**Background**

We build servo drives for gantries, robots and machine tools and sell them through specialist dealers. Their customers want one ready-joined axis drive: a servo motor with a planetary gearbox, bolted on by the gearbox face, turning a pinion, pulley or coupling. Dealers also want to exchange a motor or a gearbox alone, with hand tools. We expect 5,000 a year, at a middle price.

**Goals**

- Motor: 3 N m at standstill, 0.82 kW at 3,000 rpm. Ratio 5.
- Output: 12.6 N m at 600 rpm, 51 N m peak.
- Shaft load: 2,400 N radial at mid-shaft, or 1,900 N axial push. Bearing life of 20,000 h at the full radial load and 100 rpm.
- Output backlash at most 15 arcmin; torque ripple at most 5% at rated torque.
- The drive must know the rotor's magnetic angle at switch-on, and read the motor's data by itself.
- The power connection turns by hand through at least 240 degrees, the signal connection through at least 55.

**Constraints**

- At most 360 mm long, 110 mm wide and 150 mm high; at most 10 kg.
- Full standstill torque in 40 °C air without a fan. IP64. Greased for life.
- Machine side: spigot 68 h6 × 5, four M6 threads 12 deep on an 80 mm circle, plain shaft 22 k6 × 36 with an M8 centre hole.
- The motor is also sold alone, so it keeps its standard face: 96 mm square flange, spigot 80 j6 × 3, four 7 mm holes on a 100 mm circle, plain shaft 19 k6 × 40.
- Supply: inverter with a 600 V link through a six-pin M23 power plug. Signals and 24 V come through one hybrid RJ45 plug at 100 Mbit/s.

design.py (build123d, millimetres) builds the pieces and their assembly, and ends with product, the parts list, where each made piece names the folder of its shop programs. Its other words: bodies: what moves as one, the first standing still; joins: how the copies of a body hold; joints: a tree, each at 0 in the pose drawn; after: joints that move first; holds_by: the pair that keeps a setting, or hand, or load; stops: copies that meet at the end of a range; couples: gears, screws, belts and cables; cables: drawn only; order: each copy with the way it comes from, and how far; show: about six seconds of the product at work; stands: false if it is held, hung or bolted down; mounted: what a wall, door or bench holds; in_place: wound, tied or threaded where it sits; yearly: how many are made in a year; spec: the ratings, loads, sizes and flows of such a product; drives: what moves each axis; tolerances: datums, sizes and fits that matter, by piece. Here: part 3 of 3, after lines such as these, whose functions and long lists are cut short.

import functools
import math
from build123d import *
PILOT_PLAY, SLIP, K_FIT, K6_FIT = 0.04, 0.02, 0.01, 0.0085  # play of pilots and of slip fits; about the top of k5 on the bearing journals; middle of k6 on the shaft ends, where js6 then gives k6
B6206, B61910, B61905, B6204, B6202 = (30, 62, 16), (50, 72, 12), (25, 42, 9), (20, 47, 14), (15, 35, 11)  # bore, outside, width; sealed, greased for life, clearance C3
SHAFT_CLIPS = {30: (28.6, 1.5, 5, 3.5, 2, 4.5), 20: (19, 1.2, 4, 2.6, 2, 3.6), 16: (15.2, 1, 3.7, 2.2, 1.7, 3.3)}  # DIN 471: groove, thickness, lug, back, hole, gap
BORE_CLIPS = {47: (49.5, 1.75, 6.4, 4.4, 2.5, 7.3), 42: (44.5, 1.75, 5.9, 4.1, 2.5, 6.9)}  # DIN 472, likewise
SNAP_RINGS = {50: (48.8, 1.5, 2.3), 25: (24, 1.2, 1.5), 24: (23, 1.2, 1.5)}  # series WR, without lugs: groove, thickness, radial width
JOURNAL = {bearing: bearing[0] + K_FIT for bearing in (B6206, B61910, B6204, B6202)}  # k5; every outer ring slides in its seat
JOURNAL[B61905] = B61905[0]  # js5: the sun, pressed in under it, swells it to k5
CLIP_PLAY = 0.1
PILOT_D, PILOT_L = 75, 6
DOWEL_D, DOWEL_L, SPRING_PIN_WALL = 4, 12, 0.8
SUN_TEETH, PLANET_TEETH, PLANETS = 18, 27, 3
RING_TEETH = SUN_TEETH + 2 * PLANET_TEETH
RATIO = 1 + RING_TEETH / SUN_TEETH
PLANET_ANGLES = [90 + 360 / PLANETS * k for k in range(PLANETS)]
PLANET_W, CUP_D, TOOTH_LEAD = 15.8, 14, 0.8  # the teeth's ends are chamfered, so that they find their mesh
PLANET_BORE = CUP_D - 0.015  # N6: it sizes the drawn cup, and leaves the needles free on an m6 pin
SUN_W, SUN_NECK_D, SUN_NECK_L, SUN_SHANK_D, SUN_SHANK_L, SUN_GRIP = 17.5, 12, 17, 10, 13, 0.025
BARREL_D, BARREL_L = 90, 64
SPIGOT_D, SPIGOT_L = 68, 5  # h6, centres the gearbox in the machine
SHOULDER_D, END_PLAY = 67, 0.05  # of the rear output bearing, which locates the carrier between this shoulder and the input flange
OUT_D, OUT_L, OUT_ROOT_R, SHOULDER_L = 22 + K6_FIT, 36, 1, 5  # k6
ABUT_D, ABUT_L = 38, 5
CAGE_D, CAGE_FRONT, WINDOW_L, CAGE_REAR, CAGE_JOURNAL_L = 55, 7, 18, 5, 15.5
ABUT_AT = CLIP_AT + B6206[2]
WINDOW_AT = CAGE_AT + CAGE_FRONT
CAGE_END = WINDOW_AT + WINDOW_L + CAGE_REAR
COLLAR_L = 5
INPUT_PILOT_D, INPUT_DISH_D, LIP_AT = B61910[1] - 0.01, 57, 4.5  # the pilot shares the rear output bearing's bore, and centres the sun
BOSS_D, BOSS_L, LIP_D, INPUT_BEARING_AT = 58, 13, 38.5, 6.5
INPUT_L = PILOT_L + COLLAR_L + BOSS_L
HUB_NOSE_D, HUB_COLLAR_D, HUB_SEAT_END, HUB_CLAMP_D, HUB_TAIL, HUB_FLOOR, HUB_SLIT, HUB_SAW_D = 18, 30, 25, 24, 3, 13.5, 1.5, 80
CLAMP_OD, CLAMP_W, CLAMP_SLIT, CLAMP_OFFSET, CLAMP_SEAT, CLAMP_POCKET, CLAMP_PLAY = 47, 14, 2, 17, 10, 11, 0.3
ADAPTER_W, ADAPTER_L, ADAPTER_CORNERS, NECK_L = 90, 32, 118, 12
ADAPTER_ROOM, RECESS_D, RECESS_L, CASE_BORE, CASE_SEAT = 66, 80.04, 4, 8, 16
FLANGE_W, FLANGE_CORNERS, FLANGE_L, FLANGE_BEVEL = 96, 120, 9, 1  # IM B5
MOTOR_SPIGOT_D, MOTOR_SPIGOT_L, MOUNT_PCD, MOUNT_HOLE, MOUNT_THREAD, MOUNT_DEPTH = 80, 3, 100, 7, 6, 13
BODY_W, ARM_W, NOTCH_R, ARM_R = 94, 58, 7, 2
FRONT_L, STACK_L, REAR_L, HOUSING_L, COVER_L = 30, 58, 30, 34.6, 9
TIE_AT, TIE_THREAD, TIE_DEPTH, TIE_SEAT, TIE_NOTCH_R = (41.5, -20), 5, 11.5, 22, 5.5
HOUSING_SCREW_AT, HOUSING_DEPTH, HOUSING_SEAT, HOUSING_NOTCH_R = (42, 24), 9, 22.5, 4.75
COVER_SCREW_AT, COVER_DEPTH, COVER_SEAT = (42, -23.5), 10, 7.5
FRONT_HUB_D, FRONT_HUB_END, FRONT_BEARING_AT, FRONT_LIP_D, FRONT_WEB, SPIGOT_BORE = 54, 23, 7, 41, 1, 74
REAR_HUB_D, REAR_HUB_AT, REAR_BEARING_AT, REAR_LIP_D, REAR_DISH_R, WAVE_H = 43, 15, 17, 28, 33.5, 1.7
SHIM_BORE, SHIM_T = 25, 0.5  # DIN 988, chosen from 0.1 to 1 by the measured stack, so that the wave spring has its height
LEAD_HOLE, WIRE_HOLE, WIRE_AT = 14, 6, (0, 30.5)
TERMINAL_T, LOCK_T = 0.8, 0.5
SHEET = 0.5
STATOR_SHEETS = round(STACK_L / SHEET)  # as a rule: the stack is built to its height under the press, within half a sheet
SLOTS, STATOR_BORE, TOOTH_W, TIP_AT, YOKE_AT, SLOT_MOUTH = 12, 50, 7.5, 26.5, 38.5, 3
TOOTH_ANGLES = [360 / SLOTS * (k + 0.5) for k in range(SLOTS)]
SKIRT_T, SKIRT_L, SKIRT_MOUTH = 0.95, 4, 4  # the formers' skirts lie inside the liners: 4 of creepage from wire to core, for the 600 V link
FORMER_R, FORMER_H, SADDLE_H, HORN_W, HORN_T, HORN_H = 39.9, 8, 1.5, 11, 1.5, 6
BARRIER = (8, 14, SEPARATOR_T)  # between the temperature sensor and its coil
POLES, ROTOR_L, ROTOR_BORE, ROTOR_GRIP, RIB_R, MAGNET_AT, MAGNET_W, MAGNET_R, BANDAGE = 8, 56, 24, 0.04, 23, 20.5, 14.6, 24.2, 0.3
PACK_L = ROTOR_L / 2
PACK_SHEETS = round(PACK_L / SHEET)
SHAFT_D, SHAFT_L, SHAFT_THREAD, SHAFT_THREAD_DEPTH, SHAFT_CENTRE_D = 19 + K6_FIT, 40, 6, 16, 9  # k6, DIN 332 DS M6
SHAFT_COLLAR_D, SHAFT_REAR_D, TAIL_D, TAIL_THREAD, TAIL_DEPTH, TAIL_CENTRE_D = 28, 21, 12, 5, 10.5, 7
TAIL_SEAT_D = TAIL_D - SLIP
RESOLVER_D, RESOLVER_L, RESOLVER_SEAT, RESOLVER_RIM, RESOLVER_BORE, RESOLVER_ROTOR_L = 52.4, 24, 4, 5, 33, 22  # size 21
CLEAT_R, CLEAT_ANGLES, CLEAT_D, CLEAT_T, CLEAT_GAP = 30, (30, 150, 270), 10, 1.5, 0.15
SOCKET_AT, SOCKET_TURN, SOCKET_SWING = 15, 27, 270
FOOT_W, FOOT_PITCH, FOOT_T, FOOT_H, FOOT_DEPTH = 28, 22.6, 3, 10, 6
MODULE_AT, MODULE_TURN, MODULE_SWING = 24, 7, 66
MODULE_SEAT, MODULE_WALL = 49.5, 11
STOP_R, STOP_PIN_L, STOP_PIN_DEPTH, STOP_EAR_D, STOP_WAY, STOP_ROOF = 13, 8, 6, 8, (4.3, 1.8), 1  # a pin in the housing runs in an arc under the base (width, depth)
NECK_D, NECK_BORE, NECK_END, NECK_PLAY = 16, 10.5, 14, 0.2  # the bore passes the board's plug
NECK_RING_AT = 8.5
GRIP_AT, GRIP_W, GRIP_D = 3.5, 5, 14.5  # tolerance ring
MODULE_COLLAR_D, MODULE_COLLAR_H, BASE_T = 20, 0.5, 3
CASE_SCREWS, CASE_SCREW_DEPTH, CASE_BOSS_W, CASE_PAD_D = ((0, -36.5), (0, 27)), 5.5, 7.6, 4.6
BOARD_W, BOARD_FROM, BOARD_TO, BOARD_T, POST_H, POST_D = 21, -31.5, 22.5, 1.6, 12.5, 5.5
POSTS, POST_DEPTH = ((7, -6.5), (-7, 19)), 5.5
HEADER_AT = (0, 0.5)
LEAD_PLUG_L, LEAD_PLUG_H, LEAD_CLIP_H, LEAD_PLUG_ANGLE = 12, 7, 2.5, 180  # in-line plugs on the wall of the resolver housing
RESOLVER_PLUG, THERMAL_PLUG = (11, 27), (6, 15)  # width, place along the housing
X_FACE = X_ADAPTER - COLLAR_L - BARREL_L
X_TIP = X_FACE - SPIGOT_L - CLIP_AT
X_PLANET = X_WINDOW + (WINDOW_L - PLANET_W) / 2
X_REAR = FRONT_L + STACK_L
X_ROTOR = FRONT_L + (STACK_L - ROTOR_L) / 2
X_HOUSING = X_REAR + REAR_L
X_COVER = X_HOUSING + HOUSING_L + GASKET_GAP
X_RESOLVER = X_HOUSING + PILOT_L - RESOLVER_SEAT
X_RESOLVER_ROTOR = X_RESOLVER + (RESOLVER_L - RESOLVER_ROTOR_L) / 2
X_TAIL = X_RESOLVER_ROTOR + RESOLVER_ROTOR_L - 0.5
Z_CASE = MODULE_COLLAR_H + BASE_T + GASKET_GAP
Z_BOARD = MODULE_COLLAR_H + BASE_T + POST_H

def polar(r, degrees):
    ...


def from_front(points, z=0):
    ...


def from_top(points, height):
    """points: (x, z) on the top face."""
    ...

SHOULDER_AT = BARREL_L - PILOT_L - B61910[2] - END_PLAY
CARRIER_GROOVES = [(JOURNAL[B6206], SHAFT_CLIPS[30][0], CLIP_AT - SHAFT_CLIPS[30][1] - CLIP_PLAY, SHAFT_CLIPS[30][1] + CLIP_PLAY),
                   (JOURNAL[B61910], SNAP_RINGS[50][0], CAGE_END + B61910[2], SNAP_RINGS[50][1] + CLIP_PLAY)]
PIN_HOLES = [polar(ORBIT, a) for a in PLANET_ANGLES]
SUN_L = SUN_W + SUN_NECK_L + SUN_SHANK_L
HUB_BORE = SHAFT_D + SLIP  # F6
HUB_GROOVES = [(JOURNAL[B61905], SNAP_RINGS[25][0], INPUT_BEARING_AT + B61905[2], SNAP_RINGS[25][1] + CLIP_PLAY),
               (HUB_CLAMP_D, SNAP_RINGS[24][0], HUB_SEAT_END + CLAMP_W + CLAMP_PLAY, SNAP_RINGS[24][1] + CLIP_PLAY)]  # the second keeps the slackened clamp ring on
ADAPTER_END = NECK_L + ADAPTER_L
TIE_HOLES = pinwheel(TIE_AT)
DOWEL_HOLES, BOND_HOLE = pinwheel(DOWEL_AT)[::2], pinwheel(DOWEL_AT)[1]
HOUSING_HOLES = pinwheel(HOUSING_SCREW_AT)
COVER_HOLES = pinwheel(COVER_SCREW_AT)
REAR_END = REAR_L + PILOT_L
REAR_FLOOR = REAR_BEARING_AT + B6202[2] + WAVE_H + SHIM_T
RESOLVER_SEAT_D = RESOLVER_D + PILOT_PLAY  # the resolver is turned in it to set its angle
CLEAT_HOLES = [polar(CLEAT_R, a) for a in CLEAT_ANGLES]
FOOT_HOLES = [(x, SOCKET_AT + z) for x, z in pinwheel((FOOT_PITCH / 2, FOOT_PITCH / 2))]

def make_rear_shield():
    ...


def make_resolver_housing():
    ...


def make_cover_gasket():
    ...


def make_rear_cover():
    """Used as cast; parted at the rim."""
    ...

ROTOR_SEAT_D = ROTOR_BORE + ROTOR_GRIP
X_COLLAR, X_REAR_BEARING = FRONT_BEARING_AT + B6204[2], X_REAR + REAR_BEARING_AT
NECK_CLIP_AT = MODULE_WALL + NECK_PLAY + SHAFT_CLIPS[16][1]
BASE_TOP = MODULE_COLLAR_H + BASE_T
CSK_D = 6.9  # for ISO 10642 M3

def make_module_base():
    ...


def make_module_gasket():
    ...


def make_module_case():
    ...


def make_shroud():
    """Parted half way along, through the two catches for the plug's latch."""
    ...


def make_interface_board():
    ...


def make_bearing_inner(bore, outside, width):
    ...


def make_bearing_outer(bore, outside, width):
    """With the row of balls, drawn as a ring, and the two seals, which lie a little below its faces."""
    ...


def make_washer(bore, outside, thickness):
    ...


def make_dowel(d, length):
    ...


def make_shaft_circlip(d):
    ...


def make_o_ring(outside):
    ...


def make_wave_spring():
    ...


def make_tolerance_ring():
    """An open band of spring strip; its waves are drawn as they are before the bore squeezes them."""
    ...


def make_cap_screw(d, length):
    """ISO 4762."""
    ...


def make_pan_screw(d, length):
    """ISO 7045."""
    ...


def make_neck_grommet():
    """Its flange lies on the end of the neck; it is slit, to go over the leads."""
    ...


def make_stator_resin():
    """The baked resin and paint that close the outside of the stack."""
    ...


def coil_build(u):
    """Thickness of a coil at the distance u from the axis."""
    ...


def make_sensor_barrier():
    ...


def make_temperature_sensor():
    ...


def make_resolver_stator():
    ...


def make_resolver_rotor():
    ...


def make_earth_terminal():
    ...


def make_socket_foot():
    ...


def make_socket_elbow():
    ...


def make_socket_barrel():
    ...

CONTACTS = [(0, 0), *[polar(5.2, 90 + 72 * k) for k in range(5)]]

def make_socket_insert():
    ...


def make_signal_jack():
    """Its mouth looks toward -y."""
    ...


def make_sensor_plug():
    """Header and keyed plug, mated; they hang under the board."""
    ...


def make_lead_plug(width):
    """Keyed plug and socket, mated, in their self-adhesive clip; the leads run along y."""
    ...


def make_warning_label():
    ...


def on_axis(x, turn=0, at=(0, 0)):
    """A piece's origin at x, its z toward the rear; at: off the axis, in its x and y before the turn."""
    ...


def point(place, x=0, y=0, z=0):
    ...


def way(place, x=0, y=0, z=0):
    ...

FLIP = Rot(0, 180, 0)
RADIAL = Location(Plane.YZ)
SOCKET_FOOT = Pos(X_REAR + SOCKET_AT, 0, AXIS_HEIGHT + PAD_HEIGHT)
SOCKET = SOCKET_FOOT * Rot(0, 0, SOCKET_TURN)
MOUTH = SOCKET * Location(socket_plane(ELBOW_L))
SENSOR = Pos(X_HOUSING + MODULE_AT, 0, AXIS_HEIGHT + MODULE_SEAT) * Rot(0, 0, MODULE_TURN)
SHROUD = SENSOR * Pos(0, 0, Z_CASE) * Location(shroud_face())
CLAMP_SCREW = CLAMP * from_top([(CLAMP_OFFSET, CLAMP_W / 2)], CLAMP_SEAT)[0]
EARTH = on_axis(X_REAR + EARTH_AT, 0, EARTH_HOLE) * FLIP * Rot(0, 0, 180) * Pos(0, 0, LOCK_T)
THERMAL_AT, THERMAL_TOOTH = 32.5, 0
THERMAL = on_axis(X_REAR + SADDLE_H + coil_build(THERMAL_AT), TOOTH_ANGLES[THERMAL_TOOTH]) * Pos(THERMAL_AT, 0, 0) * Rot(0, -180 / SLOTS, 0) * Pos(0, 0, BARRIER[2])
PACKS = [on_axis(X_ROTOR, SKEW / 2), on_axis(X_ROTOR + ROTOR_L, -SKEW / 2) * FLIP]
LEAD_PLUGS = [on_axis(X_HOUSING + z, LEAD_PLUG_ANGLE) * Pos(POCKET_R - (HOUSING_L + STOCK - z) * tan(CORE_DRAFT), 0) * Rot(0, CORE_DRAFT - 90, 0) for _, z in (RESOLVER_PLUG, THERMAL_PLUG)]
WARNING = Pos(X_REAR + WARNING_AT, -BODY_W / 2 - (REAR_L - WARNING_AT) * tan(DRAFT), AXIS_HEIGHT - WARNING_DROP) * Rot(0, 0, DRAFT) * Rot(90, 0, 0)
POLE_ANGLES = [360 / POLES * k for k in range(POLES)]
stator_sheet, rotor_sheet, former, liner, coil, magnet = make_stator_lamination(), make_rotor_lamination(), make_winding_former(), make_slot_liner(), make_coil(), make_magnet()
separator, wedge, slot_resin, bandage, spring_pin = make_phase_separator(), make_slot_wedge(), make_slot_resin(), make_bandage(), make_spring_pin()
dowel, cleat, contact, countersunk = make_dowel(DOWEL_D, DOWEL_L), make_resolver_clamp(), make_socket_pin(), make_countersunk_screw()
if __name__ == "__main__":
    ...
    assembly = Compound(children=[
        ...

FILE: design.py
        *[pack * Pos(0, 0, k * SHEET) * rotor_sheet for pack in PACKS for k in range(PACK_SHEETS)],  # Rotor lamination
        *[pack * Rot(0, 0, a) * magnet for pack in PACKS for a in POLE_ANGLES],  # Rotor magnet
        *[pack * bandage for pack in PACKS],  # Rotor bandage
        *[on_axis(FRONT_L + k * SHEET) * stator_sheet for k in range(STATOR_SHEETS)],  # Stator lamination
        on_axis(FRONT_L) * make_stator_resin(),  # Stator resin-1
        *[place * former for place in (on_axis(FRONT_L) * FLIP, on_axis(X_REAR))],  # Winding former
        *[on_axis(FRONT_L, a - TOOTH_ANGLES[0]) * liner for a in TOOTH_ANGLES],  # Slot liner
        *[on_axis(FRONT_L + SKIRT_L, a - TOOTH_ANGLES[0]) * slot_resin for a in TOOTH_ANGLES],  # Slot resin
        *[on_axis(FRONT_L + STACK_L / 2, a) * RADIAL * coil for a in TOOTH_ANGLES],  # Stator coil
        *[on_axis(FRONT_L + STACK_L / 2, a - TOOTH_ANGLES[0]) * separator for a in TOOTH_ANGLES],  # Phase separator
        *[on_axis(FRONT_L + STACK_L / 2, a - TOOTH_ANGLES[0]) * wedge for a in TOOTH_ANGLES],  # Slot wedge
        THERMAL * Pos(0, 0, -BARRIER[2]) * make_sensor_barrier(),  # Sensor barrier-1
        THERMAL * make_temperature_sensor(),  # Temperature sensor-1
        *[on_axis(x - DOWEL_L / 2, 0, p) * dowel for x in (FRONT_L, X_REAR) for p in DOWEL_HOLES],  # Dowel
        *[on_axis(x - DOWEL_L / 2, 0, BOND_HOLE) * spring_pin for x in (FRONT_L, X_REAR)],  # Earth bond pin
        on_axis(X_REAR) * make_rear_shield(),  # Rear shield-1
        WARNING * make_warning_label(),  # Warning label-1
        *[on_axis(X_REAR + TIE_SEAT, 0, p) * make_cap_screw(5, 90) for p in TIE_HOLES],  # Tie screw
        on_axis(X_REAR_BEARING) * make_bearing_outer(*B6202),  # Rear bearing outer ring-1
        on_axis(X_REAR_BEARING) * make_bearing_inner(*B6202),  # Rear bearing inner ring-1
        on_axis(X_REAR_BEARING + B6202[2]) * make_wave_spring(),  # Wave spring-1
        on_axis(X_REAR + REAR_FLOOR - SHIM_T) * make_washer(SHIM_BORE, B6202[1] - 0.1, SHIM_T),  # Shim-1
        EARTH * Pos(0, 0, -LOCK_T) * make_washer(4.3, 8, LOCK_T),  # Earth lock washer-1
        EARTH * make_earth_terminal(),  # Earth terminal-1
        EARTH * Pos(0, 0, TERMINAL_T) * make_cap_screw(4, 8),  # Earth screw-1
        on_axis(X_RESOLVER) * make_resolver_stator(),  # Resolver stator-1
        on_axis(X_RESOLVER_ROTOR) * make_resolver_rotor(),  # Resolver rotor-1
        on_axis(X_RESOLVER_ROTOR + RESOLVER_ROTOR_L) * make_washer(5.3, 15, 2),  # Resolver washer-1
        on_axis(X_RESOLVER_ROTOR + RESOLVER_ROTOR_L + 2) * make_cap_screw(5, 10),  # Resolver screw, thread lock-1
        *[on_axis(X_REAR + REAR_END + CLEAT_GAP, a, polar(CLEAT_R, a)) * cleat for a in CLEAT_ANGLES],  # Resolver clamp
        *[on_axis(X_RESOLVER + RESOLVER_RIM + CLEAT_T, 0, p) * make_pan_screw(3, 8) for p in CLEAT_HOLES],  # Resolver clamp screw, thread lock
        on_axis(X_HOUSING + PILOT_L / 2) * make_o_ring(PILOT_D),  # Pilot O-ring-1
        on_axis(X_HOUSING) * make_resolver_housing(),  # Resolver housing-1
        on_axis(X_HOUSING) * from_top([(-STOP_R, MODULE_AT)], MODULE_SEAT - STOP_PIN_DEPTH)[0] * make_dowel(DOWEL_D, STOP_PIN_L),  # Stop pin-1
        LEAD_PLUGS[0] * make_lead_plug(RESOLVER_PLUG[0]),  # Resolver lead plug-1
        LEAD_PLUGS[1] * make_lead_plug(THERMAL_PLUG[0]),  # Sensor lead plug-1
        *[on_axis(X_HOUSING + HOUSING_SEAT, 0, p) * make_cap_screw(4, 30) for p in HOUSING_HOLES],  # Housing screw
        on_axis(X_HOUSING + HOUSING_L) * make_cover_gasket(),  # Cover gasket-1
        on_axis(X_COVER) * make_rear_cover(),  # Rear cover-1
        *[on_axis(X_COVER + COVER_SEAT, 0, p) * make_cap_screw(4, 16) for p in COVER_HOLES],  # Cover screw, thread lock
        SOCKET_FOOT * make_socket_foot(),  # Power socket foot-1
        SOCKET_FOOT * Pos(0, 0, 0.575) * make_o_ring(22),  # Socket O-ring-1
        *[SOCKET_FOOT * Pos(x, z - SOCKET_AT, FOOT_T) * make_cap_screw(3, 8) for x, z in FOOT_HOLES],  # Socket screw, thread lock
        SOCKET * make_socket_elbow(),  # Power socket elbow-1
        MOUTH * make_socket_barrel(),  # Power socket barrel-1
        MOUTH * make_socket_insert(),  # Power socket insert-1
        *[MOUTH * Pos(*p) * contact for p in CONTACTS],  # Power socket pin
        SENSOR * make_module_base(),  # Module base-1
        SENSOR * Pos(0, 0, -GRIP_AT) * make_tolerance_ring(),  # Neck tolerance ring-1
        SENSOR * Pos(0, 0, -NECK_RING_AT) * make_o_ring(NECK_D),  # Neck O-ring-1
        SENSOR * Pos(0, 0, -NECK_END) * make_neck_grommet(),  # Neck grommet-1
        SENSOR * Pos(0, 0, -NECK_CLIP_AT) * Rot(0, 0, 90 - MODULE_TURN) * make_shaft_circlip(16),  # Shaft circlip 16-1
        SENSOR * Pos(0, 0, BASE_TOP) * make_module_gasket(),  # Module gasket-1
        SENSOR * Pos(0, 0, Z_CASE) * make_module_case(),  # Module case-1
        SHROUD * make_shroud(),  # Shroud-1
        *[SENSOR * place * countersunk for place in from_front(CASE_SCREWS, MODULE_COLLAR_H + (CSK_D - 6.72) / 2)],  # Module screw, thread lock
        SENSOR * Pos(0, 0, Z_BOARD) * make_interface_board(),  # Interface board-1
        SENSOR * Pos(0, BOARD_FROM, Z_BOARD + BOARD_T) * make_signal_jack(),  # Signal jack-1
        SENSOR * Pos(*HEADER_AT, Z_BOARD) * make_sensor_plug(),  # Sensor plug-1
        *[SENSOR * Pos(*p, Z_BOARD + BOARD_T) * make_pan_screw(2.5, 6) for p in POSTS],  # Board screw, thread lock
    ])


# ================================================================ product
def copies(name, count=1, first=1):
    return [f"{name}-{k}" for k in range(first, first + count)]


def put(names, way_in, travel):
    return {"put": [names] if isinstance(names, str) else names, "from": way_in, "travel": travel}


def made(folder, material, finish, **more):
    return {"folder": folder, "material": material, "finish": finish, **more}


def bought(name, material, finish, grams, **more):
    return {"bought": name, "material": material, "finish": finish, "grams": grams, **more}


def screw(name, finish="blackened steel"):
    return {"bought": name, "finish": finish}


def end_of_coil(k, r=32):
    return point(on_axis(X_REAR + SADDLE_H + coil_build(r), TOOTH_ANGLES[k % SLOTS]), r)


def link(first, last, r):
    """Winding wire in its sleeve, from one coil round to another."""
    over = [on_axis(X_REAR + FORMER_H + 1.5, TOOTH_ANGLES[0] + 360 / SLOTS * (first + (last - first) * f)) for f in (0.25, 0.5, 0.75)]
    return {"d": 1, "finish": "#a8562c plastic", "through": [["frame", end_of_coil(first, r), REAR], *[["frame", point(p, r), way(p, 0, 1)] for p in over], ["frame", end_of_coil(last, r), FRONT]]}


def lead(start, heading, across, contact, colour):
    """From inside the rear shield up the socket's foot to a pin."""
    hole = SOCKET_FOOT * Pos(*across)
    return {"d": 1.6, "finish": f"{colour} plastic", "through": [["frame", start, heading], ["frame", point(hole, z=-7), UP], ["frame", point(hole, z=FOOT_H + 4), UP], ["power socket", point(MOUTH, *CONTACTS[contact]), way(MOUTH, z=1)]]}


def plug_end(k, side):
    """Where a lead leaves one of the in-line plugs."""
    return ["frame", point(LEAD_PLUGS[k], 0, side * LEAD_PLUG_L / 2, (LEAD_CLIP_H + LEAD_PLUG_H) / 2), way(LEAD_PLUGS[k], 0, 1)]


def pigtail(k, z, r, across):
    """The module's own lead: from an in-line plug round the resolver, with slack for the swing, and up the neck to the board."""
    loop = [on_axis(X_HOUSING + z + (MODULE_AT + across - z) * n / 2, angle) for n, angle in enumerate(range(250, 391, 70))]
    return [plug_end(k, 1), *[["frame", point(p, r), way(p, 0, 1)] for p in loop], ["sensor module", point(SENSOR, across, 0, -NECK_END + 1), UP], ["sensor module", point(SENSOR, across, HEADER_AT[1], Z_BOARD - 6.3), UP]]


def size(at, band, **more):
    return {"at": list(at), "size": band, **more}


def placed(at, either_way):
    return {"at": list(at), "place": either_way}


def drawing(seat, register, *features):
    return {"general": "ISO 2768-mK", "datums": [list(seat), list(register)], "features": list(features)}


FRONT, REAR, UP, DOWN = [-1, 0, 0], [1, 0, 0], [0, 0, 1], [0, 0, -1]
PAINT = "#383a42 paint"
SOCKET_NAME = "angled turnable M23 power socket, 6 pins, 630 V 30 A, flange 28 x 28"
RESOLVER_NAME = "frameless resolver size 21, 4 pole pairs, bore 12"
NEEDLE_NAME = "drawn cup needle bearing HK1015, 10 x 14 x 15"
OUTPUT_BEARING_NAME = "deep groove ball bearing 6206-2RS C3, 30 x 62 x 16, rated 19.5 kN or more"
CAGE_BEARING_NAME = "deep groove ball bearing 61910-2RZ C3, 50 x 72 x 12"
INPUT_BEARING_NAME = "deep groove ball bearing 61905-2RZ C3, 25 x 42 x 9"
STATOR_STACK, ROTOR_STACK = copies("Stator lamination", STATOR_SHEETS), copies("Rotor lamination", 2 * PACK_SHEETS)
PACK_STACKS = [ROTOR_STACK[:PACK_SHEETS], ROTOR_STACK[PACK_SHEETS:]]
PACK_MAGNETS = [copies("Rotor magnet", POLES, first) for first in (1, POLES + 1)]
SOCKET_HEAD = ["Power socket elbow-1", "Power socket barrel-1", "Power socket insert-1", *copies("Power socket pin", len(CONTACTS))]
SOCKET_RANGE = [-90 - SOCKET_TURN + side * SOCKET_SWING / 2 for side in (-1, 1)]  # its middle looks toward the shaft
MODULE_RANGE = [-MODULE_TURN + side * MODULE_SWING / 2 for side in (-1, 1)]
MOTOR_RATED, MOTOR_PEAK, MOTOR_RPM, EFFICIENCY = 2.6, 10.5, 3000, 0.97

product = {
    "name": "Servo gearmotor with planetary gearbox",
    "yearly": 5000,
    "pieces": {
        "Gear housing": made("gear_housing", "alloy steel 42CrMo4", PAINT, inside="steel"),
        "Carrier": made("carrier", "alloy steel 42CrMo4", "ground steel"),
        "Planet": made("planet", "case-hardening steel 16MnCr5", "ground steel"),
        "Sun": made("sun", "case-hardening steel 16MnCr5", "ground steel"),
        "Input hub": made("input_hub", "alloy steel 42CrMo4", "ground steel"),
        "Clamp ring": made("clamp_ring", "steel C45", "blackened steel"),
        "Input flange": made("input_flange", "aluminium 6061-T6", PAINT),
        "Adapter": made("adapter", "aluminium 6061-T6", PAINT),
        "Front shield": made("front_shield", "aluminium A380", PAINT),
        "Rear shield": made("rear_shield", "aluminium A380", PAINT),
        "Resolver housing": made("resolver_housing", "aluminium A380", PAINT),
        "Rear cover": made("rear_cover", "aluminium A380", PAINT),
        "Cover gasket": made("cover_gasket", "rubber NBR", "black rubber"),
        "Stator lamination": made("stator_lamination", "electrical steel M400-50A", "steel"),
        "Winding former": made("winding_former", "PBT-GF30 V0", "#e6dfc8 plastic"),
        "Rotor lamination": made("rotor_lamination", "electrical steel M400-50A", "steel"),
        "Motor shaft": made("motor_shaft", "steel C45", "ground steel"),
        "Module base": made("module_base", "aluminium A380", PAINT),
        "Module case": made("module_case", "aluminium A380", PAINT),
        "Module gasket": made("module_gasket", "rubber NBR", "black rubber"),
        "Shroud": made("shroud", "zinc", "nickel"),
        "Interface board": made("interface_board", "FR4", "green plastic"),
        "Output bearing outer ring": bought(OUTPUT_BEARING_NAME, "bearing steel 100Cr6", "#5c5d63 steel", 138),
        "Output bearing inner ring": bought(OUTPUT_BEARING_NAME, "bearing steel 100Cr6", "ground steel", 62),
        "Cage bearing outer ring": bought(CAGE_BEARING_NAME, "bearing steel 100Cr6", "ground steel", 88),
        "Cage bearing inner ring": bought(CAGE_BEARING_NAME, "bearing steel 100Cr6", "ground steel", 47),
        "Input bearing outer ring": bought(INPUT_BEARING_NAME, "bearing steel 100Cr6", "ground steel", 30),
        "Input bearing inner ring": bought(INPUT_BEARING_NAME, "bearing steel 100Cr6", "ground steel", 14),
        "Front bearing outer ring": {"bought": "BEARING 6204", "grams": 75},
        "Front bearing inner ring": {"bought": "BEARING 6204", "grams": 32},
        "Rear bearing outer ring": {"bought": "BEARING 6202", "grams": 31},
        "Rear bearing inner ring": {"bought": "BEARING 6202", "grams": 14},
        "Needle bearing cup": bought(NEEDLE_NAME, "case-hardened sheet steel", "bright steel", 3.2),
        "Needle bearing needles": bought(NEEDLE_NAME, "bearing steel 100Cr6 needles in a steel cage", "bright steel", 2.8),
        "Thrust washer": bought("hardened thrust washer 10 x 18 x 1", "spring steel", "bright steel", 1.4),
        "Planet pin": bought("hardened dowel pin 10 m6 x 30, steel, ISO 8734", "hardened steel, 60 HRC", "ground steel", 18.5),
        "Dowel": bought("hardened dowel pin 4 m6 x 12, steel, ISO 8734", "hardened steel, 60 HRC", "ground steel", 1.2),
        "Stop pin": bought("hardened dowel pin 4 m6 x 8, steel, ISO 8734", "hardened steel, 60 HRC", "ground steel", 0.8),
        "Earth bond pin": bought("slotted spring pin ISO 8752 4 x 12, heavy duty, zinc-plated, 4.4 before fitting", "spring steel", "zinc steel", 0.7),
        "Shim": bought("shim ring 25 x 35 x 0.5, steel, DIN 988", "steel", "bright steel", 1.8),
        **{f"Bore circlip {d}": bought(f"bore circlip DIN 472 {d} x {c[1]}, groove {c[0]} x {c[1] + CLIP_PLAY:g}", "spring steel", "blackened spring steel", {47: 6.5, 42: 5.4}[d], flexible=True) for d, c in BORE_CLIPS.items()},
        **{f"Shaft circlip {d}": bought(f"shaft circlip DIN 471 {d} x {c[1]}, groove {c[0]} x {c[1] + CLIP_PLAY:g}", "spring steel", "blackened spring steel", {30: 3.3, 20: 1.3, 16: 0.8}[d], flexible=True) for d, c in SHAFT_CLIPS.items()},
        **{f"Snap ring {d}": bought(f"shaft snap ring WR{d} x {c[1]}, groove {c[0]} x {c[1] + CLIP_PLAY:g}", "spring steel", "blackened spring steel", {50: 4.2, 25: 1.1, 24: 1}[d], flexible=True) for d, c in SNAP_RINGS.items()},
        "Input lip seal": bought("rotary shaft seal 25 x 42 x 6, type A, FKM", "rubber FKM", "#5a3328 rubber", 11),

        "Motor lip seal": bought("rotary shaft seal 20 x 47 x 7, type A, FKM", "rubber FKM", "#5a3328 rubber", 19),
        "Output O-ring": {"bought": "ORING 62x1.5", "material": "rubber NBR"},
        "Input O-ring": {"bought": "ORING 69x1.5", "material": "rubber NBR"},
        "Pilot O-ring": {"bought": "ORING 72x1.5", "material": "rubber NBR"},
        "Socket O-ring": {"bought": "ORING 19x1.5", "material": "rubber NBR"},
        "Neck O-ring": {"bought": "ORING 13x1.5", "material": "rubber NBR"},
        "Neck tolerance ring": bought("tolerance ring BN 16 x 5, for a groove of 14.5, slips at 4 N m", "stainless spring steel 301", "stainless steel", 0.4, flexible=True),
        "Wave spring": bought("wave spring washer for bearing 6202, 34.6 x 29 x 0.4, free height 3, 60 N at 1.7", "spring steel", "bright steel", 0.9, flexible=True),
        "Access plug": bought("dished sealing plug for a 14 mm hole", "rubber NBR", "#383a42 rubber", 0.7),
        "Neck grommet": bought("slit sleeve grommet 7.5 x 10.5 x 18.5, flanged", "rubber NBR", "black rubber", 1.1),
        "Rotor magnet": bought("sintered NdFeB magnet N38UH, loaf 14.6 x 3.7 x 28, crown R14, coated", "NdFeB", "nickel", 9.3),
        "Rotor bandage": bought("glass fibre banding tape with epoxy resin, 0.3 thick", "glass fibre", "#33352c plastic", 2.4),
        "Stator coil": bought("enamelled copper wire 0.5, class H, grade 2, 76 turns", "copper", "copper", 20),
        "Slot liner": bought("aramid slot liner paper 0.25", "aramid paper", "#e8d9a8 plastic", 0.5),
        "Phase separator": bought("aramid insulating strip 0.76 x 9 x 70", "aramid paper", "#e8d9a8 plastic", 0.5),
        "Slot wedge": bought("creased aramid slot closure 0.38 x 5 x 70", "aramid paper", "#e8d9a8 plastic", 0.13),
        "Sensor barrier": bought("aramid insulating pad 0.76 x 8 x 14", "aramid paper", "#e8d9a8 plastic", 0.1),
        "Stator resin": bought("impregnating resin, class H, dipped, baked and painted", "epoxy resin", PAINT, 7),  # it soaks the whole stator; only its outer skin and what lies behind the coils are drawn
        "Slot resin": bought("impregnating resin, class H, of the same dip, gelled in the slot and baked", "epoxy resin", "#b5772a plastic", 1.8),
        "Temperature sensor": bought("silicon temperature sensor KTY84-130, in a polyester-aramid cap, leads in two sleeves, reinforced insulation tested at 4 kV", "aramid paper", "black plastic", 0.3),
        "Resolver stator": bought(RESOLVER_NAME, "electrical steel", "steel", 130),
        "Resolver rotor": bought(RESOLVER_NAME, "electrical steel", "steel", 80),
        "Resolver clamp": bought("synchro clamp 10 mm for M3", "stainless steel 303", "stainless steel", 1.3),
        "Resolver washer": bought("thick washer DIN 7349 M5, 15 x 2, zinc steel", "steel", "zinc steel", 2.4),
        "Earth terminal": bought("bare ring terminal 1.5 mm2, M4", "copper", "tin", 0.8),
        "Earth lock washer": bought("serrated lock washer DIN 6798 A 4.3, 8 x 0.5, zinc steel", "spring steel", "zinc steel", 0.15),  # its teeth are left off
        "Power socket foot": bought(SOCKET_NAME, "zinc", PAINT, 24),
        "Power socket elbow": bought(SOCKET_NAME, "zinc", PAINT, 70),
        "Power socket barrel": bought(SOCKET_NAME, "zinc", "nickel", 12),
        "Power socket insert": bought(SOCKET_NAME, "PA6-GF30 V0", "#8a2f1c plastic", 2.6),
        "Power socket pin": bought(SOCKET_NAME, "brass C360", "gold", 0.4),
        "Signal jack": bought("shielded hybrid RJ45 jack, 8 + 2 contacts, with 100 Mbit magnetics; power contacts 50 V 2 A", "PBT-GF30 V0", "nickel", 5),
        "Sensor plug": bought("JST SH header BM08B with its keyed plug, 8 pins, 50 V 1 A", "PA6", "white plastic", 0.3),  # only the header is soldered; the plug pulls out of it
        "Resolver lead plug": bought("PicoBlade in-line plug and socket, keyed, 6 pins, 125 V 1 A, in a self-adhesive clip", "PA6", "white plastic", 0.7),
        "Sensor lead plug": bought("PicoBlade in-line plug and socket, keyed, 2 pins, 125 V 1 A, in a self-adhesive clip", "PA6", "white plastic", 0.4),
        "Rating label": bought("self-adhesive polyester label 64 x 43, yellow", "PET", "#e3cf0e plastic", 0.5),
        "Warning label": bought("self-adhesive warning triangle 25, yellow", "PET", "#f2d500 plastic", 0.1),
        "Clamp screw, thread lock": screw("ISO4762 M6x20"),
        "Flange screw, thread lock": screw("ISO4762 M6x20"),
        "Adapter screw": screw("ISO4762 M4x30"),
        "Housing screw": screw("ISO4762 M4x30", PAINT),
        "Cover screw, thread lock": screw("ISO4762 M4x16", PAINT),
        "Tie screw": screw("ISO4762 M5x90", PAINT),
        "Earth screw": screw("ISO4762 M4x8", "zinc steel"),
        "Resolver screw, thread lock": screw("ISO4762 M5x10"),
        "Resolver clamp screw, thread lock": screw("ISO7045 M3x8", "zinc steel"),
        "Socket screw, thread lock": screw("ISO4762 M3x8", PAINT),
        "Module screw, thread lock": screw("ISO10642 M3x8"),
        "Board screw, thread lock": screw("ISO7045 M2.5x6", "zinc steel"),
    },
    "bodies": {
        "frame": ["Gear housing-1"],
        # needles, thrust washers and balls turn at speeds of their own, and are drawn fast to a neighbour
        "output": ["Carrier-1", "Shaft circlip 30-1", "Output bearing inner ring-1", "Cage bearing inner ring-1", "Snap ring 50-1", *copies("Planet pin", PLANETS), *copies("Needle bearing needles", PLANETS), *copies("Thrust washer", 2 * PLANETS)],
        **{f"planet {k}": [f"Planet-{k}", f"Needle bearing cup-{k}"] for k in range(1, PLANETS + 1)},
        "rotor": ["Motor shaft-1", *ROTOR_STACK, *copies("Rotor magnet", 2 * POLES), *copies("Rotor bandage", 2), "Front bearing inner ring-1", "Rear bearing inner ring-1", "Shaft circlip 20-1", "Resolver rotor-1",
                  "Resolver washer-1", "Resolver screw, thread lock-1", "Input hub-1", "Sun-1", "Clamp ring-1", "Clamp screw, thread lock-1", "Input bearing inner ring-1", "Snap ring 25-1", "Snap ring 24-1"],
        "power socket": SOCKET_HEAD,
        "sensor module": ["Module base-1", "Module case-1", "Module gasket-1", "Shroud-1", "Neck tolerance ring-1", "Neck O-ring-1", "Neck grommet-1", "Shaft circlip 16-1", "Interface board-1", "Signal jack-1", "Sensor plug-1", *copies("Module screw, thread lock", 2), *copies("Board screw, thread lock", 2)],
    },
    "joins": [
        ["Output bearing inner ring-1", "Carrier-1", "press"],
        ["Cage bearing inner ring-1", "Carrier-1", "press"],
        *[[pin, "Carrier-1", "press"] for pin in copies("Planet pin", PLANETS)],
        *[[f"Needle bearing cup-{k}", f"Planet-{k}", "press"] for k in range(1, PLANETS + 1)],
        ["Sun-1", "Input hub-1", "press"],
        ["Input bearing inner ring-1", "Input hub-1", "press"],  # drawn size on size; its 0.01 of interference comes when the sun swells the hub
        ["Input lip seal-1", "Input flange-1", "press"],
        ["Clamp ring-1", "Input hub-1", "clamp"],
        ["Input hub-1", "Motor shaft-1", "clamp"],
        ["Access plug-1", "Adapter-1", "press"],
        ["Motor lip seal-1", "Front shield-1", "press"],
        ["Front bearing inner ring-1", "Motor shaft-1", "press"],
        ["Rear bearing inner ring-1", "Motor shaft-1", "press"],
        *[[sheet, "Motor shaft-1", "press"] for sheet in ROTOR_STACK],
        *[[a, b, "weld"] for stack in PACK_STACKS for a, b in zip(stack, stack[1:])],  # stacked on a keyed mandrel; four laser seams along the ribs, not drawn
        *[[magnet, stack[PACK_SHEETS // 2], "glue"] for stack, magnets in zip(PACK_STACKS, PACK_MAGNETS) for magnet in magnets],
        *[[band, magnet, "glue"] for band, magnets in zip(copies("Rotor bandage", 2), PACK_MAGNETS) for magnet in magnets],
        *[[a, b, "weld"] for a, b in zip(STATOR_STACK, STATOR_STACK[1:])],  # four laser seams along the outside of the stack, not drawn
        *[[piece, STATOR_STACK[STATOR_SHEETS // 2], "glue"] for piece in ["Stator resin-1", *copies("Slot liner", SLOTS)]],
        *[[resin, liner, "glue"] for resin, liner in zip(copies("Slot resin", SLOTS), copies("Slot liner", SLOTS))],
        ["Winding former-1", STATOR_STACK[0], "glue"],
        ["Winding former-2", STATOR_STACK[-1], "glue"],
        *[[coil, "Winding former-2", "glue"] for coil in copies("Stator coil", SLOTS)],
        *[[strip, coil, "glue"] for strip, coil in zip(copies("Phase separator", SLOTS), copies("Stator coil", SLOTS))],
        *[[wedge, "Winding former-2", "glue"] for wedge in copies("Slot wedge", SLOTS)],
        ["Sensor barrier-1", f"Stator coil-{THERMAL_TOOTH + 1}", "glue"],
        ["Temperature sensor-1", "Sensor barrier-1", "glue"],
        *[[dowel, "Front shield-1", "press"] for dowel in copies("Dowel", 2)],
        *[[dowel, "Rear shield-1", "press"] for dowel in copies("Dowel", 2, 3)],
        ["Earth bond pin-1", "Front shield-1", "press"],
        ["Earth bond pin-1", STATOR_STACK[2], "press"],
        ["Earth bond pin-2", "Rear shield-1", "press"],
        ["Earth bond pin-2", STATOR_STACK[-3], "press"],
        ["Stop pin-1", "Resolver housing-1", "press"],
        ["Resolver lead plug-1", "Resolver housing-1", "glue"],
        ["Sensor lead plug-1", "Resolver housing-1", "glue"],
        ["Neck grommet-1", "Module base-1", "press"],
        ["Shroud-1", "Module case-1", "glue"],  # epoxy on bare metal, which also seals it
        ["Signal jack-1", "Interface board-1", "solder"],
        ["Sensor plug-1", "Interface board-1", "solder"],
        ["Rating label-1", "Gear housing-1", "glue"],
        ["Warning label-1", "Rear shield-1", "glue"],
    ],
    "joints": [
        {"name": "output", "type": "hinge", "on": "frame", "moves": "output", "at": point(on_axis(X_FACE)), "axis": REAR},
        {"name": "rotor", "type": "hinge", "on": "frame", "moves": "rotor", "at": point(on_axis(FRONT_BEARING_AT)), "axis": REAR},
        *[{"name": f"planet {k}", "type": "hinge", "on": "output", "moves": f"planet {k}", "at": point(on_axis(X_PLANET + PLANET_W / 2, 0, p)), "axis": REAR} for k, p in enumerate(PIN_HOLES, 1)],
        # socket and module are each set by hand, between stops of their own; for the last 25 degrees of the socket's swing the module is first turned to that side
        # the socket is held by its own friction ring, which is not drawn
        {"name": "socket swivel", "type": "hinge", "on": "frame", "moves": "power socket", "at": point(SOCKET), "axis": UP, "range": SOCKET_RANGE, "holds_by": ["Power socket elbow-1", "Power socket foot-1"]},
        {"name": "module swivel", "type": "hinge", "on": "frame", "moves": "sensor module", "at": point(SENSOR), "axis": UP, "range": MODULE_RANGE, "after": {"socket swivel": sum(SOCKET_RANGE) / 2},
         "holds_by": ["Neck tolerance ring-1", "Resolver housing-1"]},
    ],
    "stops": [
        *[{"joint": "socket swivel", "at": end, "between": ["Power socket elbow-1", "Power socket foot-1"]} for end in SOCKET_RANGE],
        *[{"joint": "module swivel", "at": end, "between": ["Module base-1", "Stop pin-1"]} for end in MODULE_RANGE],
    ],
    "couples": [
        *[{"follows": f"planet {k}", "drive": "output", "ratio": -RING_TEETH / PLANET_TEETH, "between": [f"Planet-{k}", "Gear housing-1"]} for k in range(1, PLANETS + 1)],
        {"follows": "rotor", "drive": "output", "ratio": RATIO, "between": ["Sun-1", "Planet-1"]},
    ],
    "drives": [{"joint": "output", "by": ["Stator coil-1", "Rotor magnet-1"], "rated": round(MOTOR_RATED * RATIO * EFFICIENCY, 1), "peak": round(MOTOR_PEAK * RATIO * EFFICIENCY), "speed": 6 * MOTOR_RPM / RATIO, "brake": False}],
    # Rails and what they reach. The inverter, its stop circuit and the 24 V supply stand in the machine's cabinet; there is no brake or fan.
    #   U, V, W: inverter, 600 V link, 2.2 A at standstill, 7.4 A peak -> M23 pins (30 A) -> three 0.75 mm2 leads -> four coils in series a phase -> star point; 1.4 N m/A, 89 V at 1000 rpm
    #   earth: M23 centre pin -> green-yellow lead -> ring terminal on a serrated washer and a spot face in the rear shield -> spring pin -> welded stack -> spring pin -> front shield
    #     -> adapter and gearbox by their masked faces and screws; the stack's pin holes are plugged while it is dipped
    #   24 V, 0.1 A: the signal jack's two power contacts -> interface board -> 3.3 V, 0.25 A; its return and the jack's shield are earthed by the board's screws, the base and the tolerance ring
    #   resolver: excitation from the board's amplifier, sine and cosine to its controller, by six cores, an in-line plug under the rear cover and the module's pigtail
    #   temperature sensor: two double-sleeved cores through the rear shield, an in-line plug of their own and the pigtail; a clamp diode on the board
    # The four leads lie in one glass sleeve where they pass the shield, with slack for the socket's swing; sleeve and slack aren't drawn
    "cables": [
        *[link(k + 3 * step, k + 3 * step + 3, 26.5 + 2.5 * k) for k in (1, 2, 3) for step in range(3)],
        link(10, 11, 35.5),
        link(11, 12, 35.5),
        lead(end_of_coil(1, 33), way(on_axis(0, TOOTH_ANGLES[1]), 0, 0.8, 0.6), (1, 4), 5, "black"),
        lead(end_of_coil(2, 31), REAR, (-3.5, 1.5), 1, "red"),
        lead(end_of_coil(3, 31), REAR, (-2.5, -2.5), 2, "blue"),
        lead(point(EARTH, 10.5, 0, 1.7), way(EARTH, 1), (3, 0), 0, "#9acd32"),
        {"d": 3, "finish": "grey plastic", "through": [["frame", point(on_axis(X_HOUSING + 22, 105), RESOLVER_D / 2 - 2), way(on_axis(0, 105), 0.6, 0.8)], plug_end(0, -1)]},
        {"d": 3, "finish": "grey plastic", "through": pigtail(0, RESOLVER_PLUG[1], 28.5, 1)},
        {"d": 1.6, "finish": "white plastic", "through": [["frame", point(THERMAL, 0, 2, 1), way(THERMAL, 0, 0.8, 0.6)], ["frame", point(on_axis(X_HOUSING - 2), *WIRE_AT), REAR],
                                                            ["frame", point(on_axis(X_HOUSING + PILOT_L), *WIRE_AT), REAR], ["frame", point(on_axis(X_HOUSING + THERMAL_PLUG[1], 130), 35), way(on_axis(0, 130), 0, 1)], plug_end(1, -1)]},
        {"d": 1.6, "finish": "white plastic", "through": pigtail(1, THERMAL_PLUG[1], 32, -1.8)},
    ],
    "order": [
        put("Front shield-1", UP, 100),
        put(["Front bearing outer ring-1", "Front bearing inner ring-1"], FRONT, 30),
        put("Bore circlip 47-1", FRONT, 15),
        put([*copies("Dowel", 2), "Earth bond pin-1"], REAR, 15),
        {"group": "rotor", "steps": [
            put("Motor shaft-1", UP, 50),
            *[step for name, pack, stack in zip(("front pack", "rear pack"), PACKS, PACK_STACKS) for step in (
                {"group": name, "steps": [put(sheet, way(pack, z=1), 5) for sheet in stack]},
                put(f"@{name}", REAR, 115))],
            *[put(magnet, way(pack * Rot(0, 0, angle), 1), 10) for pack, magnets in zip(PACKS, PACK_MAGNETS) for magnet, angle in zip(magnets, POLE_ANGLES)],
            *[{"put": [band], "in_place": "wound"} for band in copies("Rotor bandage", 2)],  # then the rotor is balanced with putty in its sheets' holes, not drawn
            put(["Rear bearing outer ring-1", "Rear bearing inner ring-1"], REAR, 40)]},
        put("@rotor", REAR, 75),  # a sleeve backs the front bearing's inner ring
        put("Shaft circlip 20-1", FRONT, 50),
        put("Motor lip seal-1", FRONT, 50),
        {"group": "stator", "steps": [
            *[put(sheet, REAR, 5) for sheet in STATOR_STACK],
            put(copies("Slot liner", SLOTS), REAR, 60),
            put("Winding former-1", FRONT, 10),
            put("Winding former-2", REAR, 10),
            {"put": copies("Stator coil", SLOTS), "in_place": "wound"},
            put(copies("Phase separator", SLOTS), REAR, 75),
            put(copies("Slot wedge", SLOTS), REAR, 75),
            put("Sensor barrier-1", REAR, 10),
            put("Temperature sensor-1", REAR, 10),
            {"put": copies("Slot resin", SLOTS), "in_place": "poured"},  # the stator is dipped under vacuum; current through the winding gels the resin in the slots before it is lifted out
            {"put": ["Stator resin-1"], "in_place": "poured"}]},  # it is dipped and baked
        put("@stator", REAR, 125),  # liquid sealant goes on both its faces and under the tie screws' heads, not drawn
        put("Wave spring-1", REAR, 30),
        {"group": "rear shield", "steps": [
            put("Rear shield-1", UP, 100),
            put([*copies("Dowel", 2, 3), "Earth bond pin-2"], FRONT, 15),
            put("Shim-1", FRONT, 35),
            put("Earth lock washer-1", FRONT, 25),
            put("Earth terminal-1", FRONT, 25),
            put("Earth screw-1", FRONT, 30)]},
        put("@rear shield", REAR, 65),
        put(copies("Tie screw", 4), REAR, 110),
        put(["Resolver rotor-1", "Resolver stator-1"], REAR, 30),
        put("Resolver washer-1", REAR, 10),
        put("Resolver screw, thread lock-1", REAR, 15),
        put(copies("Resolver clamp", 3), REAR, 30),
        put(copies("Resolver clamp screw, thread lock", 3), REAR, 30),  # tightened once the resolver is turned to the magnets
        put("Pilot O-ring-1", REAR, 30),
        {"group": "resolver housing", "steps": [put("Resolver housing-1", UP, 100), put("Stop pin-1", UP, 10)]},
        put("@resolver housing", REAR, 40),
        put(copies("Housing screw", 4), REAR, 45),
        put("Socket O-ring-1", UP, 10),
        put(["Power socket foot-1", *SOCKET_HEAD], UP, 20),
        put(copies("Socket screw, thread lock", 2), UP, 45),
        *[{"put": [name], "path": [[0, 0, 8.1], [side * 25, 0, 0]]} for name, side in zip(copies("Socket screw, thread lock", 2, 3), (-1, 1))],  # these go in straight too, with the socket turned aside
        {"group": "sensor module", "steps": [  # built and tested on the bench, with its pigtail: the board's plug goes up through the bare neck
            put("Module base-1", UP, 40),
            {"group": "board", "steps": [put("Interface board-1", UP, 10), put("Signal jack-1", UP, 10), put("Sensor plug-1", DOWN, 10)]},
            put("@board", UP, 20),
            put(copies("Board screw, thread lock", 2), UP, 20),
            put("Neck grommet-1", DOWN, 20),
            put("Module gasket-1", UP, 35),
            put("Module case-1", UP, 35),
            put(copies("Module screw, thread lock", 2), DOWN, 20),
            put("Shroud-1", way(SHROUD, z=1), 10),
            put("Neck tolerance ring-1", DOWN, 15),
            put("Neck O-ring-1", DOWN, 10)]},
        put("@sensor module", UP, 50),
        {"put": ["Shaft circlip 16-1"], "path": [[0, 0, -4], [25, 0, 0]]},
        put("Sensor lead plug-1", REAR, 30),
        put("Resolver lead plug-1", REAR, 20),
        put("Cover gasket-1", REAR, 20),
        put("Rear cover-1", REAR, 20),
        put(copies("Cover screw, thread lock", 4), REAR, 20),
        {"group": "gearbox", "steps": [
            put("Gear housing-1", UP, 100),
            put("Output O-ring-1", FRONT, 15),
            {"group": "carrier", "steps": [
                put("Carrier-1", UP, 70),
                *[step for k, a in enumerate(PLANET_ANGLES, 1) for step in (
                    {"group": f"planet {k}", "steps": [put(f"Planet-{k}", UP, 30), put([f"Needle bearing cup-{k}", f"Needle bearing needles-{k}"], REAR, 20)]},
                    put(copies("Thrust washer", 2, 2 * k - 1), way(on_axis(0, a), 1), 30),
                    put(f"@planet {k}", way(on_axis(0, a), 1), 30),
                    put(f"Planet pin-{k}", REAR, 50))],
                put(["Cage bearing outer ring-1", "Cage bearing inner ring-1"], REAR, 20),
                put("Snap ring 50-1", REAR, 10)]},
            put("@carrier", REAR, 115),  # it slides in by hand, turned until the planets find the ring's teeth
            put(["Output bearing outer ring-1", "Output bearing inner ring-1"], FRONT, 60),  # pressed on with the gears in mesh and the carrier's end on an anvil
            put("Shaft circlip 30-1", FRONT, 45),
            {"group": "input", "steps": [
                put("Input flange-1", UP, 100),
                put(["Input bearing outer ring-1", "Input bearing inner ring-1"], REAR, 25),
                put("Bore circlip 42-1", REAR, 15),
                {"group": "hub", "steps": [put("Input hub-1", UP, 40), put("Sun-1", FRONT, 15)]},
                put("@hub", FRONT, 50),
                put("Snap ring 25-1", REAR, 30),
                put("Input lip seal-1", REAR, 25),
                put("Input O-ring-1", FRONT, 45),
                put("Clamp ring-1", REAR, 20),
                put("Snap ring 24-1", REAR, 10),
                put("Clamp screw, thread lock-1", way(CLAMP_SCREW, z=1), 30)]},
            put("@input", REAR, 45),  # the hub is turned until the sun slips in; 15 g of gear grease go in first, for life, not drawn
            put("Adapter-1", REAR, 35),
            put(copies("Adapter screw", 4), REAR, 65)]},
        put("@gearbox", FRONT, 45),  # then the clamp screw is tightened to 14 N m through the access hole, before the flange screws
        put(copies("Flange screw, thread lock", 4), REAR, 30),
        put("Access plug-1", [0, -1, 0], 10),
        put("Rating label-1", UP, 15),
        put("Warning label-1", [0, -1, 0], 5),
    ],
    "show": [
        {"move": {"output": 360}, "seconds": 2},
        {"move": {"output": 180}, "seconds": 1},
        {"move": {"socket swivel": sum(SOCKET_RANGE) / 2}, "seconds": 0.5},
        {"move": {"module swivel": MODULE_RANGE[0]}, "seconds": 0.4},
        {"move": {"socket swivel": SOCKET_RANGE[0]}, "seconds": 0.5},
        {"move": {"output": 720}, "seconds": 1.5, "steady": True},
        {"move": {"socket swivel": sum(SOCKET_RANGE) / 2}, "seconds": 0.5},
        {"move": {"module swivel": 0}, "seconds": 0.4},
        {"move": {"socket swivel": 0}, "seconds": 0.5},
    ],
    "tolerances": {
        "Gear housing": drawing((BARREL_D / 2 - 2, 5, BARREL_L), (B61910[1] / 2, 0, SHOULDER_AT + 5),
                                size((B61910[1] / 2, 0, SHOULDER_AT + 5), "H6", ra=0.8), size((B6206[1] / 2, 0, 2), "H6", position=0.01, ra=0.8), size((SPIGOT_D / 2, 0, -SPIGOT_L / 2), "h6", position=0.04),
                                placed((SHOULDER_D / 2 + 1, 0, SHOULDER_AT), 0.02)),
        "Carrier": drawing((CAGE_D / 2 - 1.5, 0, CAGE_END), (JOURNAL[B61910] / 2, 0, CAGE_END + 5),
                           size((JOURNAL[B61910] / 2, 0, CAGE_END + 5), "js5", ra=0.8), size((JOURNAL[B6206] / 2, 0, ABUT_AT - 5), "js5", position=0.01, ra=0.8), size((OUT_D / 2, 0, OUT_L / 2), "js6", position=0.02, ra=0.8),
                           *[size((*p, CAGE_END - CAGE_REAR / 2), "H7", position=0.02) for p in PIN_HOLES],
                           *[placed((*polar(CAGE_D / 2 - 2, PLANET_ANGLES[0]), z), 0.04) for z in (WINDOW_AT, WINDOW_AT + WINDOW_L)],
                           placed((ABUT_D / 2 - 1, 0, ABUT_AT), 0.04), placed((SHAFT_CLIPS[30][0] / 2 + 0.5, 0, CARRIER_GROOVES[0][2]), 0.04), placed((SNAP_RINGS[50][0] / 2 + 0.3, 0, sum(CARRIER_GROOVES[1][2:])), 0.04)),
        "Planet": drawing((PLANET_BORE / 2 + 2, 0, 0), (PLANET_BORE / 2, 0, PLANET_W / 2), size((PLANET_BORE / 2, 0, PLANET_W / 2), "JS6", ra=0.8), placed((PLANET_BORE / 2 + 2, 0, PLANET_W), 0.02)),
        "Sun": drawing((SUN_NECK_D / 2 - 0.4, 0, SUN_W + SUN_NECK_L), ((SUN_SHANK_D + SUN_GRIP) / 2, 0, SUN_L - 5), size(((SUN_SHANK_D + SUN_GRIP) / 2, 0, SUN_L - 5), "js5", ra=0.8)),
        "Input hub": drawing((HUB_COLLAR_D / 2 - 1, 0, INPUT_BEARING_AT), (JOURNAL[B61905] / 2, 0, INPUT_BEARING_AT + 5),
                             size((JOURNAL[B61905] / 2, 0, INPUT_BEARING_AT + 5), "js5", ra=0.8), size((SUN_SHANK_D / 2, 0, 5), "JS6", position=0.01), size((0, HUB_BORE / 2, HUB_FLOOR + 5), "JS6", position=0.01),
                             size((0, (HUB_CLAMP_D - SLIP) / 2, HUB_SEAT_END + 5), "h7"), placed((SNAP_RINGS[25][0] / 2 + 0.2, 0, sum(HUB_GROOVES[0][2:])), 0.04)),
        "Clamp ring": drawing((0, -HUB_CLAMP_D / 2 - 3, 0), (0, -HUB_CLAMP_D / 2, CLAMP_W / 2), size((0, -HUB_CLAMP_D / 2, CLAMP_W / 2), "H7"), placed((0, -HUB_CLAMP_D / 2 - 3, CLAMP_W), 0.1)),
        "Input flange": drawing((BARREL_D / 2 - 2, 0, PILOT_L), (INPUT_PILOT_D / 2, 0, PILOT_L - 1),
                                size((INPUT_PILOT_D / 2, 0, PILOT_L - 1), "js6"), size((B61905[1] / 2, 0, INPUT_BEARING_AT + 5), "H6", position=0.02), size(((BOSS_D - SLIP) / 2, 0, INPUT_L - 5), "js7", position=0.02),
                                placed((SHOULDER_D / 2 + 1, 0, 0), 0.02), placed((BARREL_D / 2 - 2, 0, PILOT_L + COLLAR_L), 0.03)),
        "Adapter": drawing((BARREL_D / 2 - 2, 0, 0), (BOSS_D / 2, 0, NECK_L / 2),
                           size((BOSS_D / 2, 0, NECK_L / 2), "H7"), size((RECESS_D / 2, 0, ADAPTER_END - RECESS_L / 2), "JS7", position=0.03), placed((ADAPTER_W / 2 - 2, 0, ADAPTER_END), 0.03)),
        "Front shield": drawing((FLANGE_W / 2 - 3, 0, 0), (B6204[1] / 2, 0, FRONT_BEARING_AT + 5),
                                size((B6204[1] / 2, 0, FRONT_BEARING_AT + 5), "H7"), size((MOTOR_SPIGOT_D / 2, 0, -1), "js5", position=0.03, ra=0.8), *[size((*p, FRONT_L - 3), "H7", position=0.02) for p in DOWEL_HOLES],
                                placed((BODY_W / 2 - 2, 0, FRONT_L), 0.05), placed((B6204[1] / 2 - 1, 0, X_COLLAR), 0.05)),
        "Rear shield": drawing((BODY_W / 2 - 2, 0, 0), (B6202[1] / 2, 0, REAR_BEARING_AT + 5),
                               size((B6202[1] / 2, 0, REAR_BEARING_AT + 5), "H7", ra=0.8), *[size((*p, 3), "H7", position=0.02) for p in DOWEL_HOLES],
                               size((RESOLVER_SEAT_D / 2, 0, REAR_END - 2), "JS7", position=0.03), size(((PILOT_D - PILOT_PLAY) / 2, 0, REAR_L + 1), "js8"), placed((B6202[1] / 2 - 1, 0, REAR_FLOOR), 0.05)),
        "Resolver housing": drawing((BODY_W / 2 - 2, 0, 0), (PILOT_D / 2, 0, PILOT_L / 2), size((PILOT_D / 2, 0, PILOT_L / 2), "H8"), size((NECK_D / 2, MODULE_SEAT - 5, MODULE_AT), "H7")),
        "Motor shaft": drawing((SHAFT_COLLAR_D / 2 - 1, 0, X_COLLAR), (JOURNAL[B6204] / 2, 0, X_COLLAR - 5),
                               size((JOURNAL[B6204] / 2, 0, X_COLLAR - 5), "js5", ra=0.4), size((JOURNAL[B6202] / 2, 0, X_REAR_BEARING + 5), "js5", position=0.01, ra=0.8), size((SHAFT_D / 2, 0, -SHAFT_L / 2), "js6", position=0.02, ra=0.8),
                               size((ROTOR_SEAT_D / 2, 0, X_ROTOR + PACK_L), "js6", position=0.02), size((TAIL_SEAT_D / 2, 0, X_TAIL - 5), "js6", position=0.02), placed((SHAFT_REAR_D / 2 - 1, 0, X_REAR_BEARING), 0.05)),
    },
    "stands": False,
    "mounted": ["Gear housing-1"],
    "spec": {
        "size": [324, 96, 135], "grams": 9000, "ip": 64, "watts": 820, "rpm": MOTOR_RPM,
        "mates": [["Gear housing-1", "PCD 80"], ["Carrier-1", "M8"]],
        # the greatest shaft loads, rated at 100 rpm: the 6206 takes 3920 N and lasts 20,500 h; at 600 rpm, 20,000 h allow 1330 N
        "loads": [{"on": "Carrier-1", "newtons": 2400, "way": DOWN, "at": point(on_axis(X_TIP + OUT_L / 2))}, {"on": "Carrier-1", "newtons": 1900, "way": REAR, "at": point(on_axis(X_TIP))}, {"joint": "output", "newton_metres": 51}],
    },
}
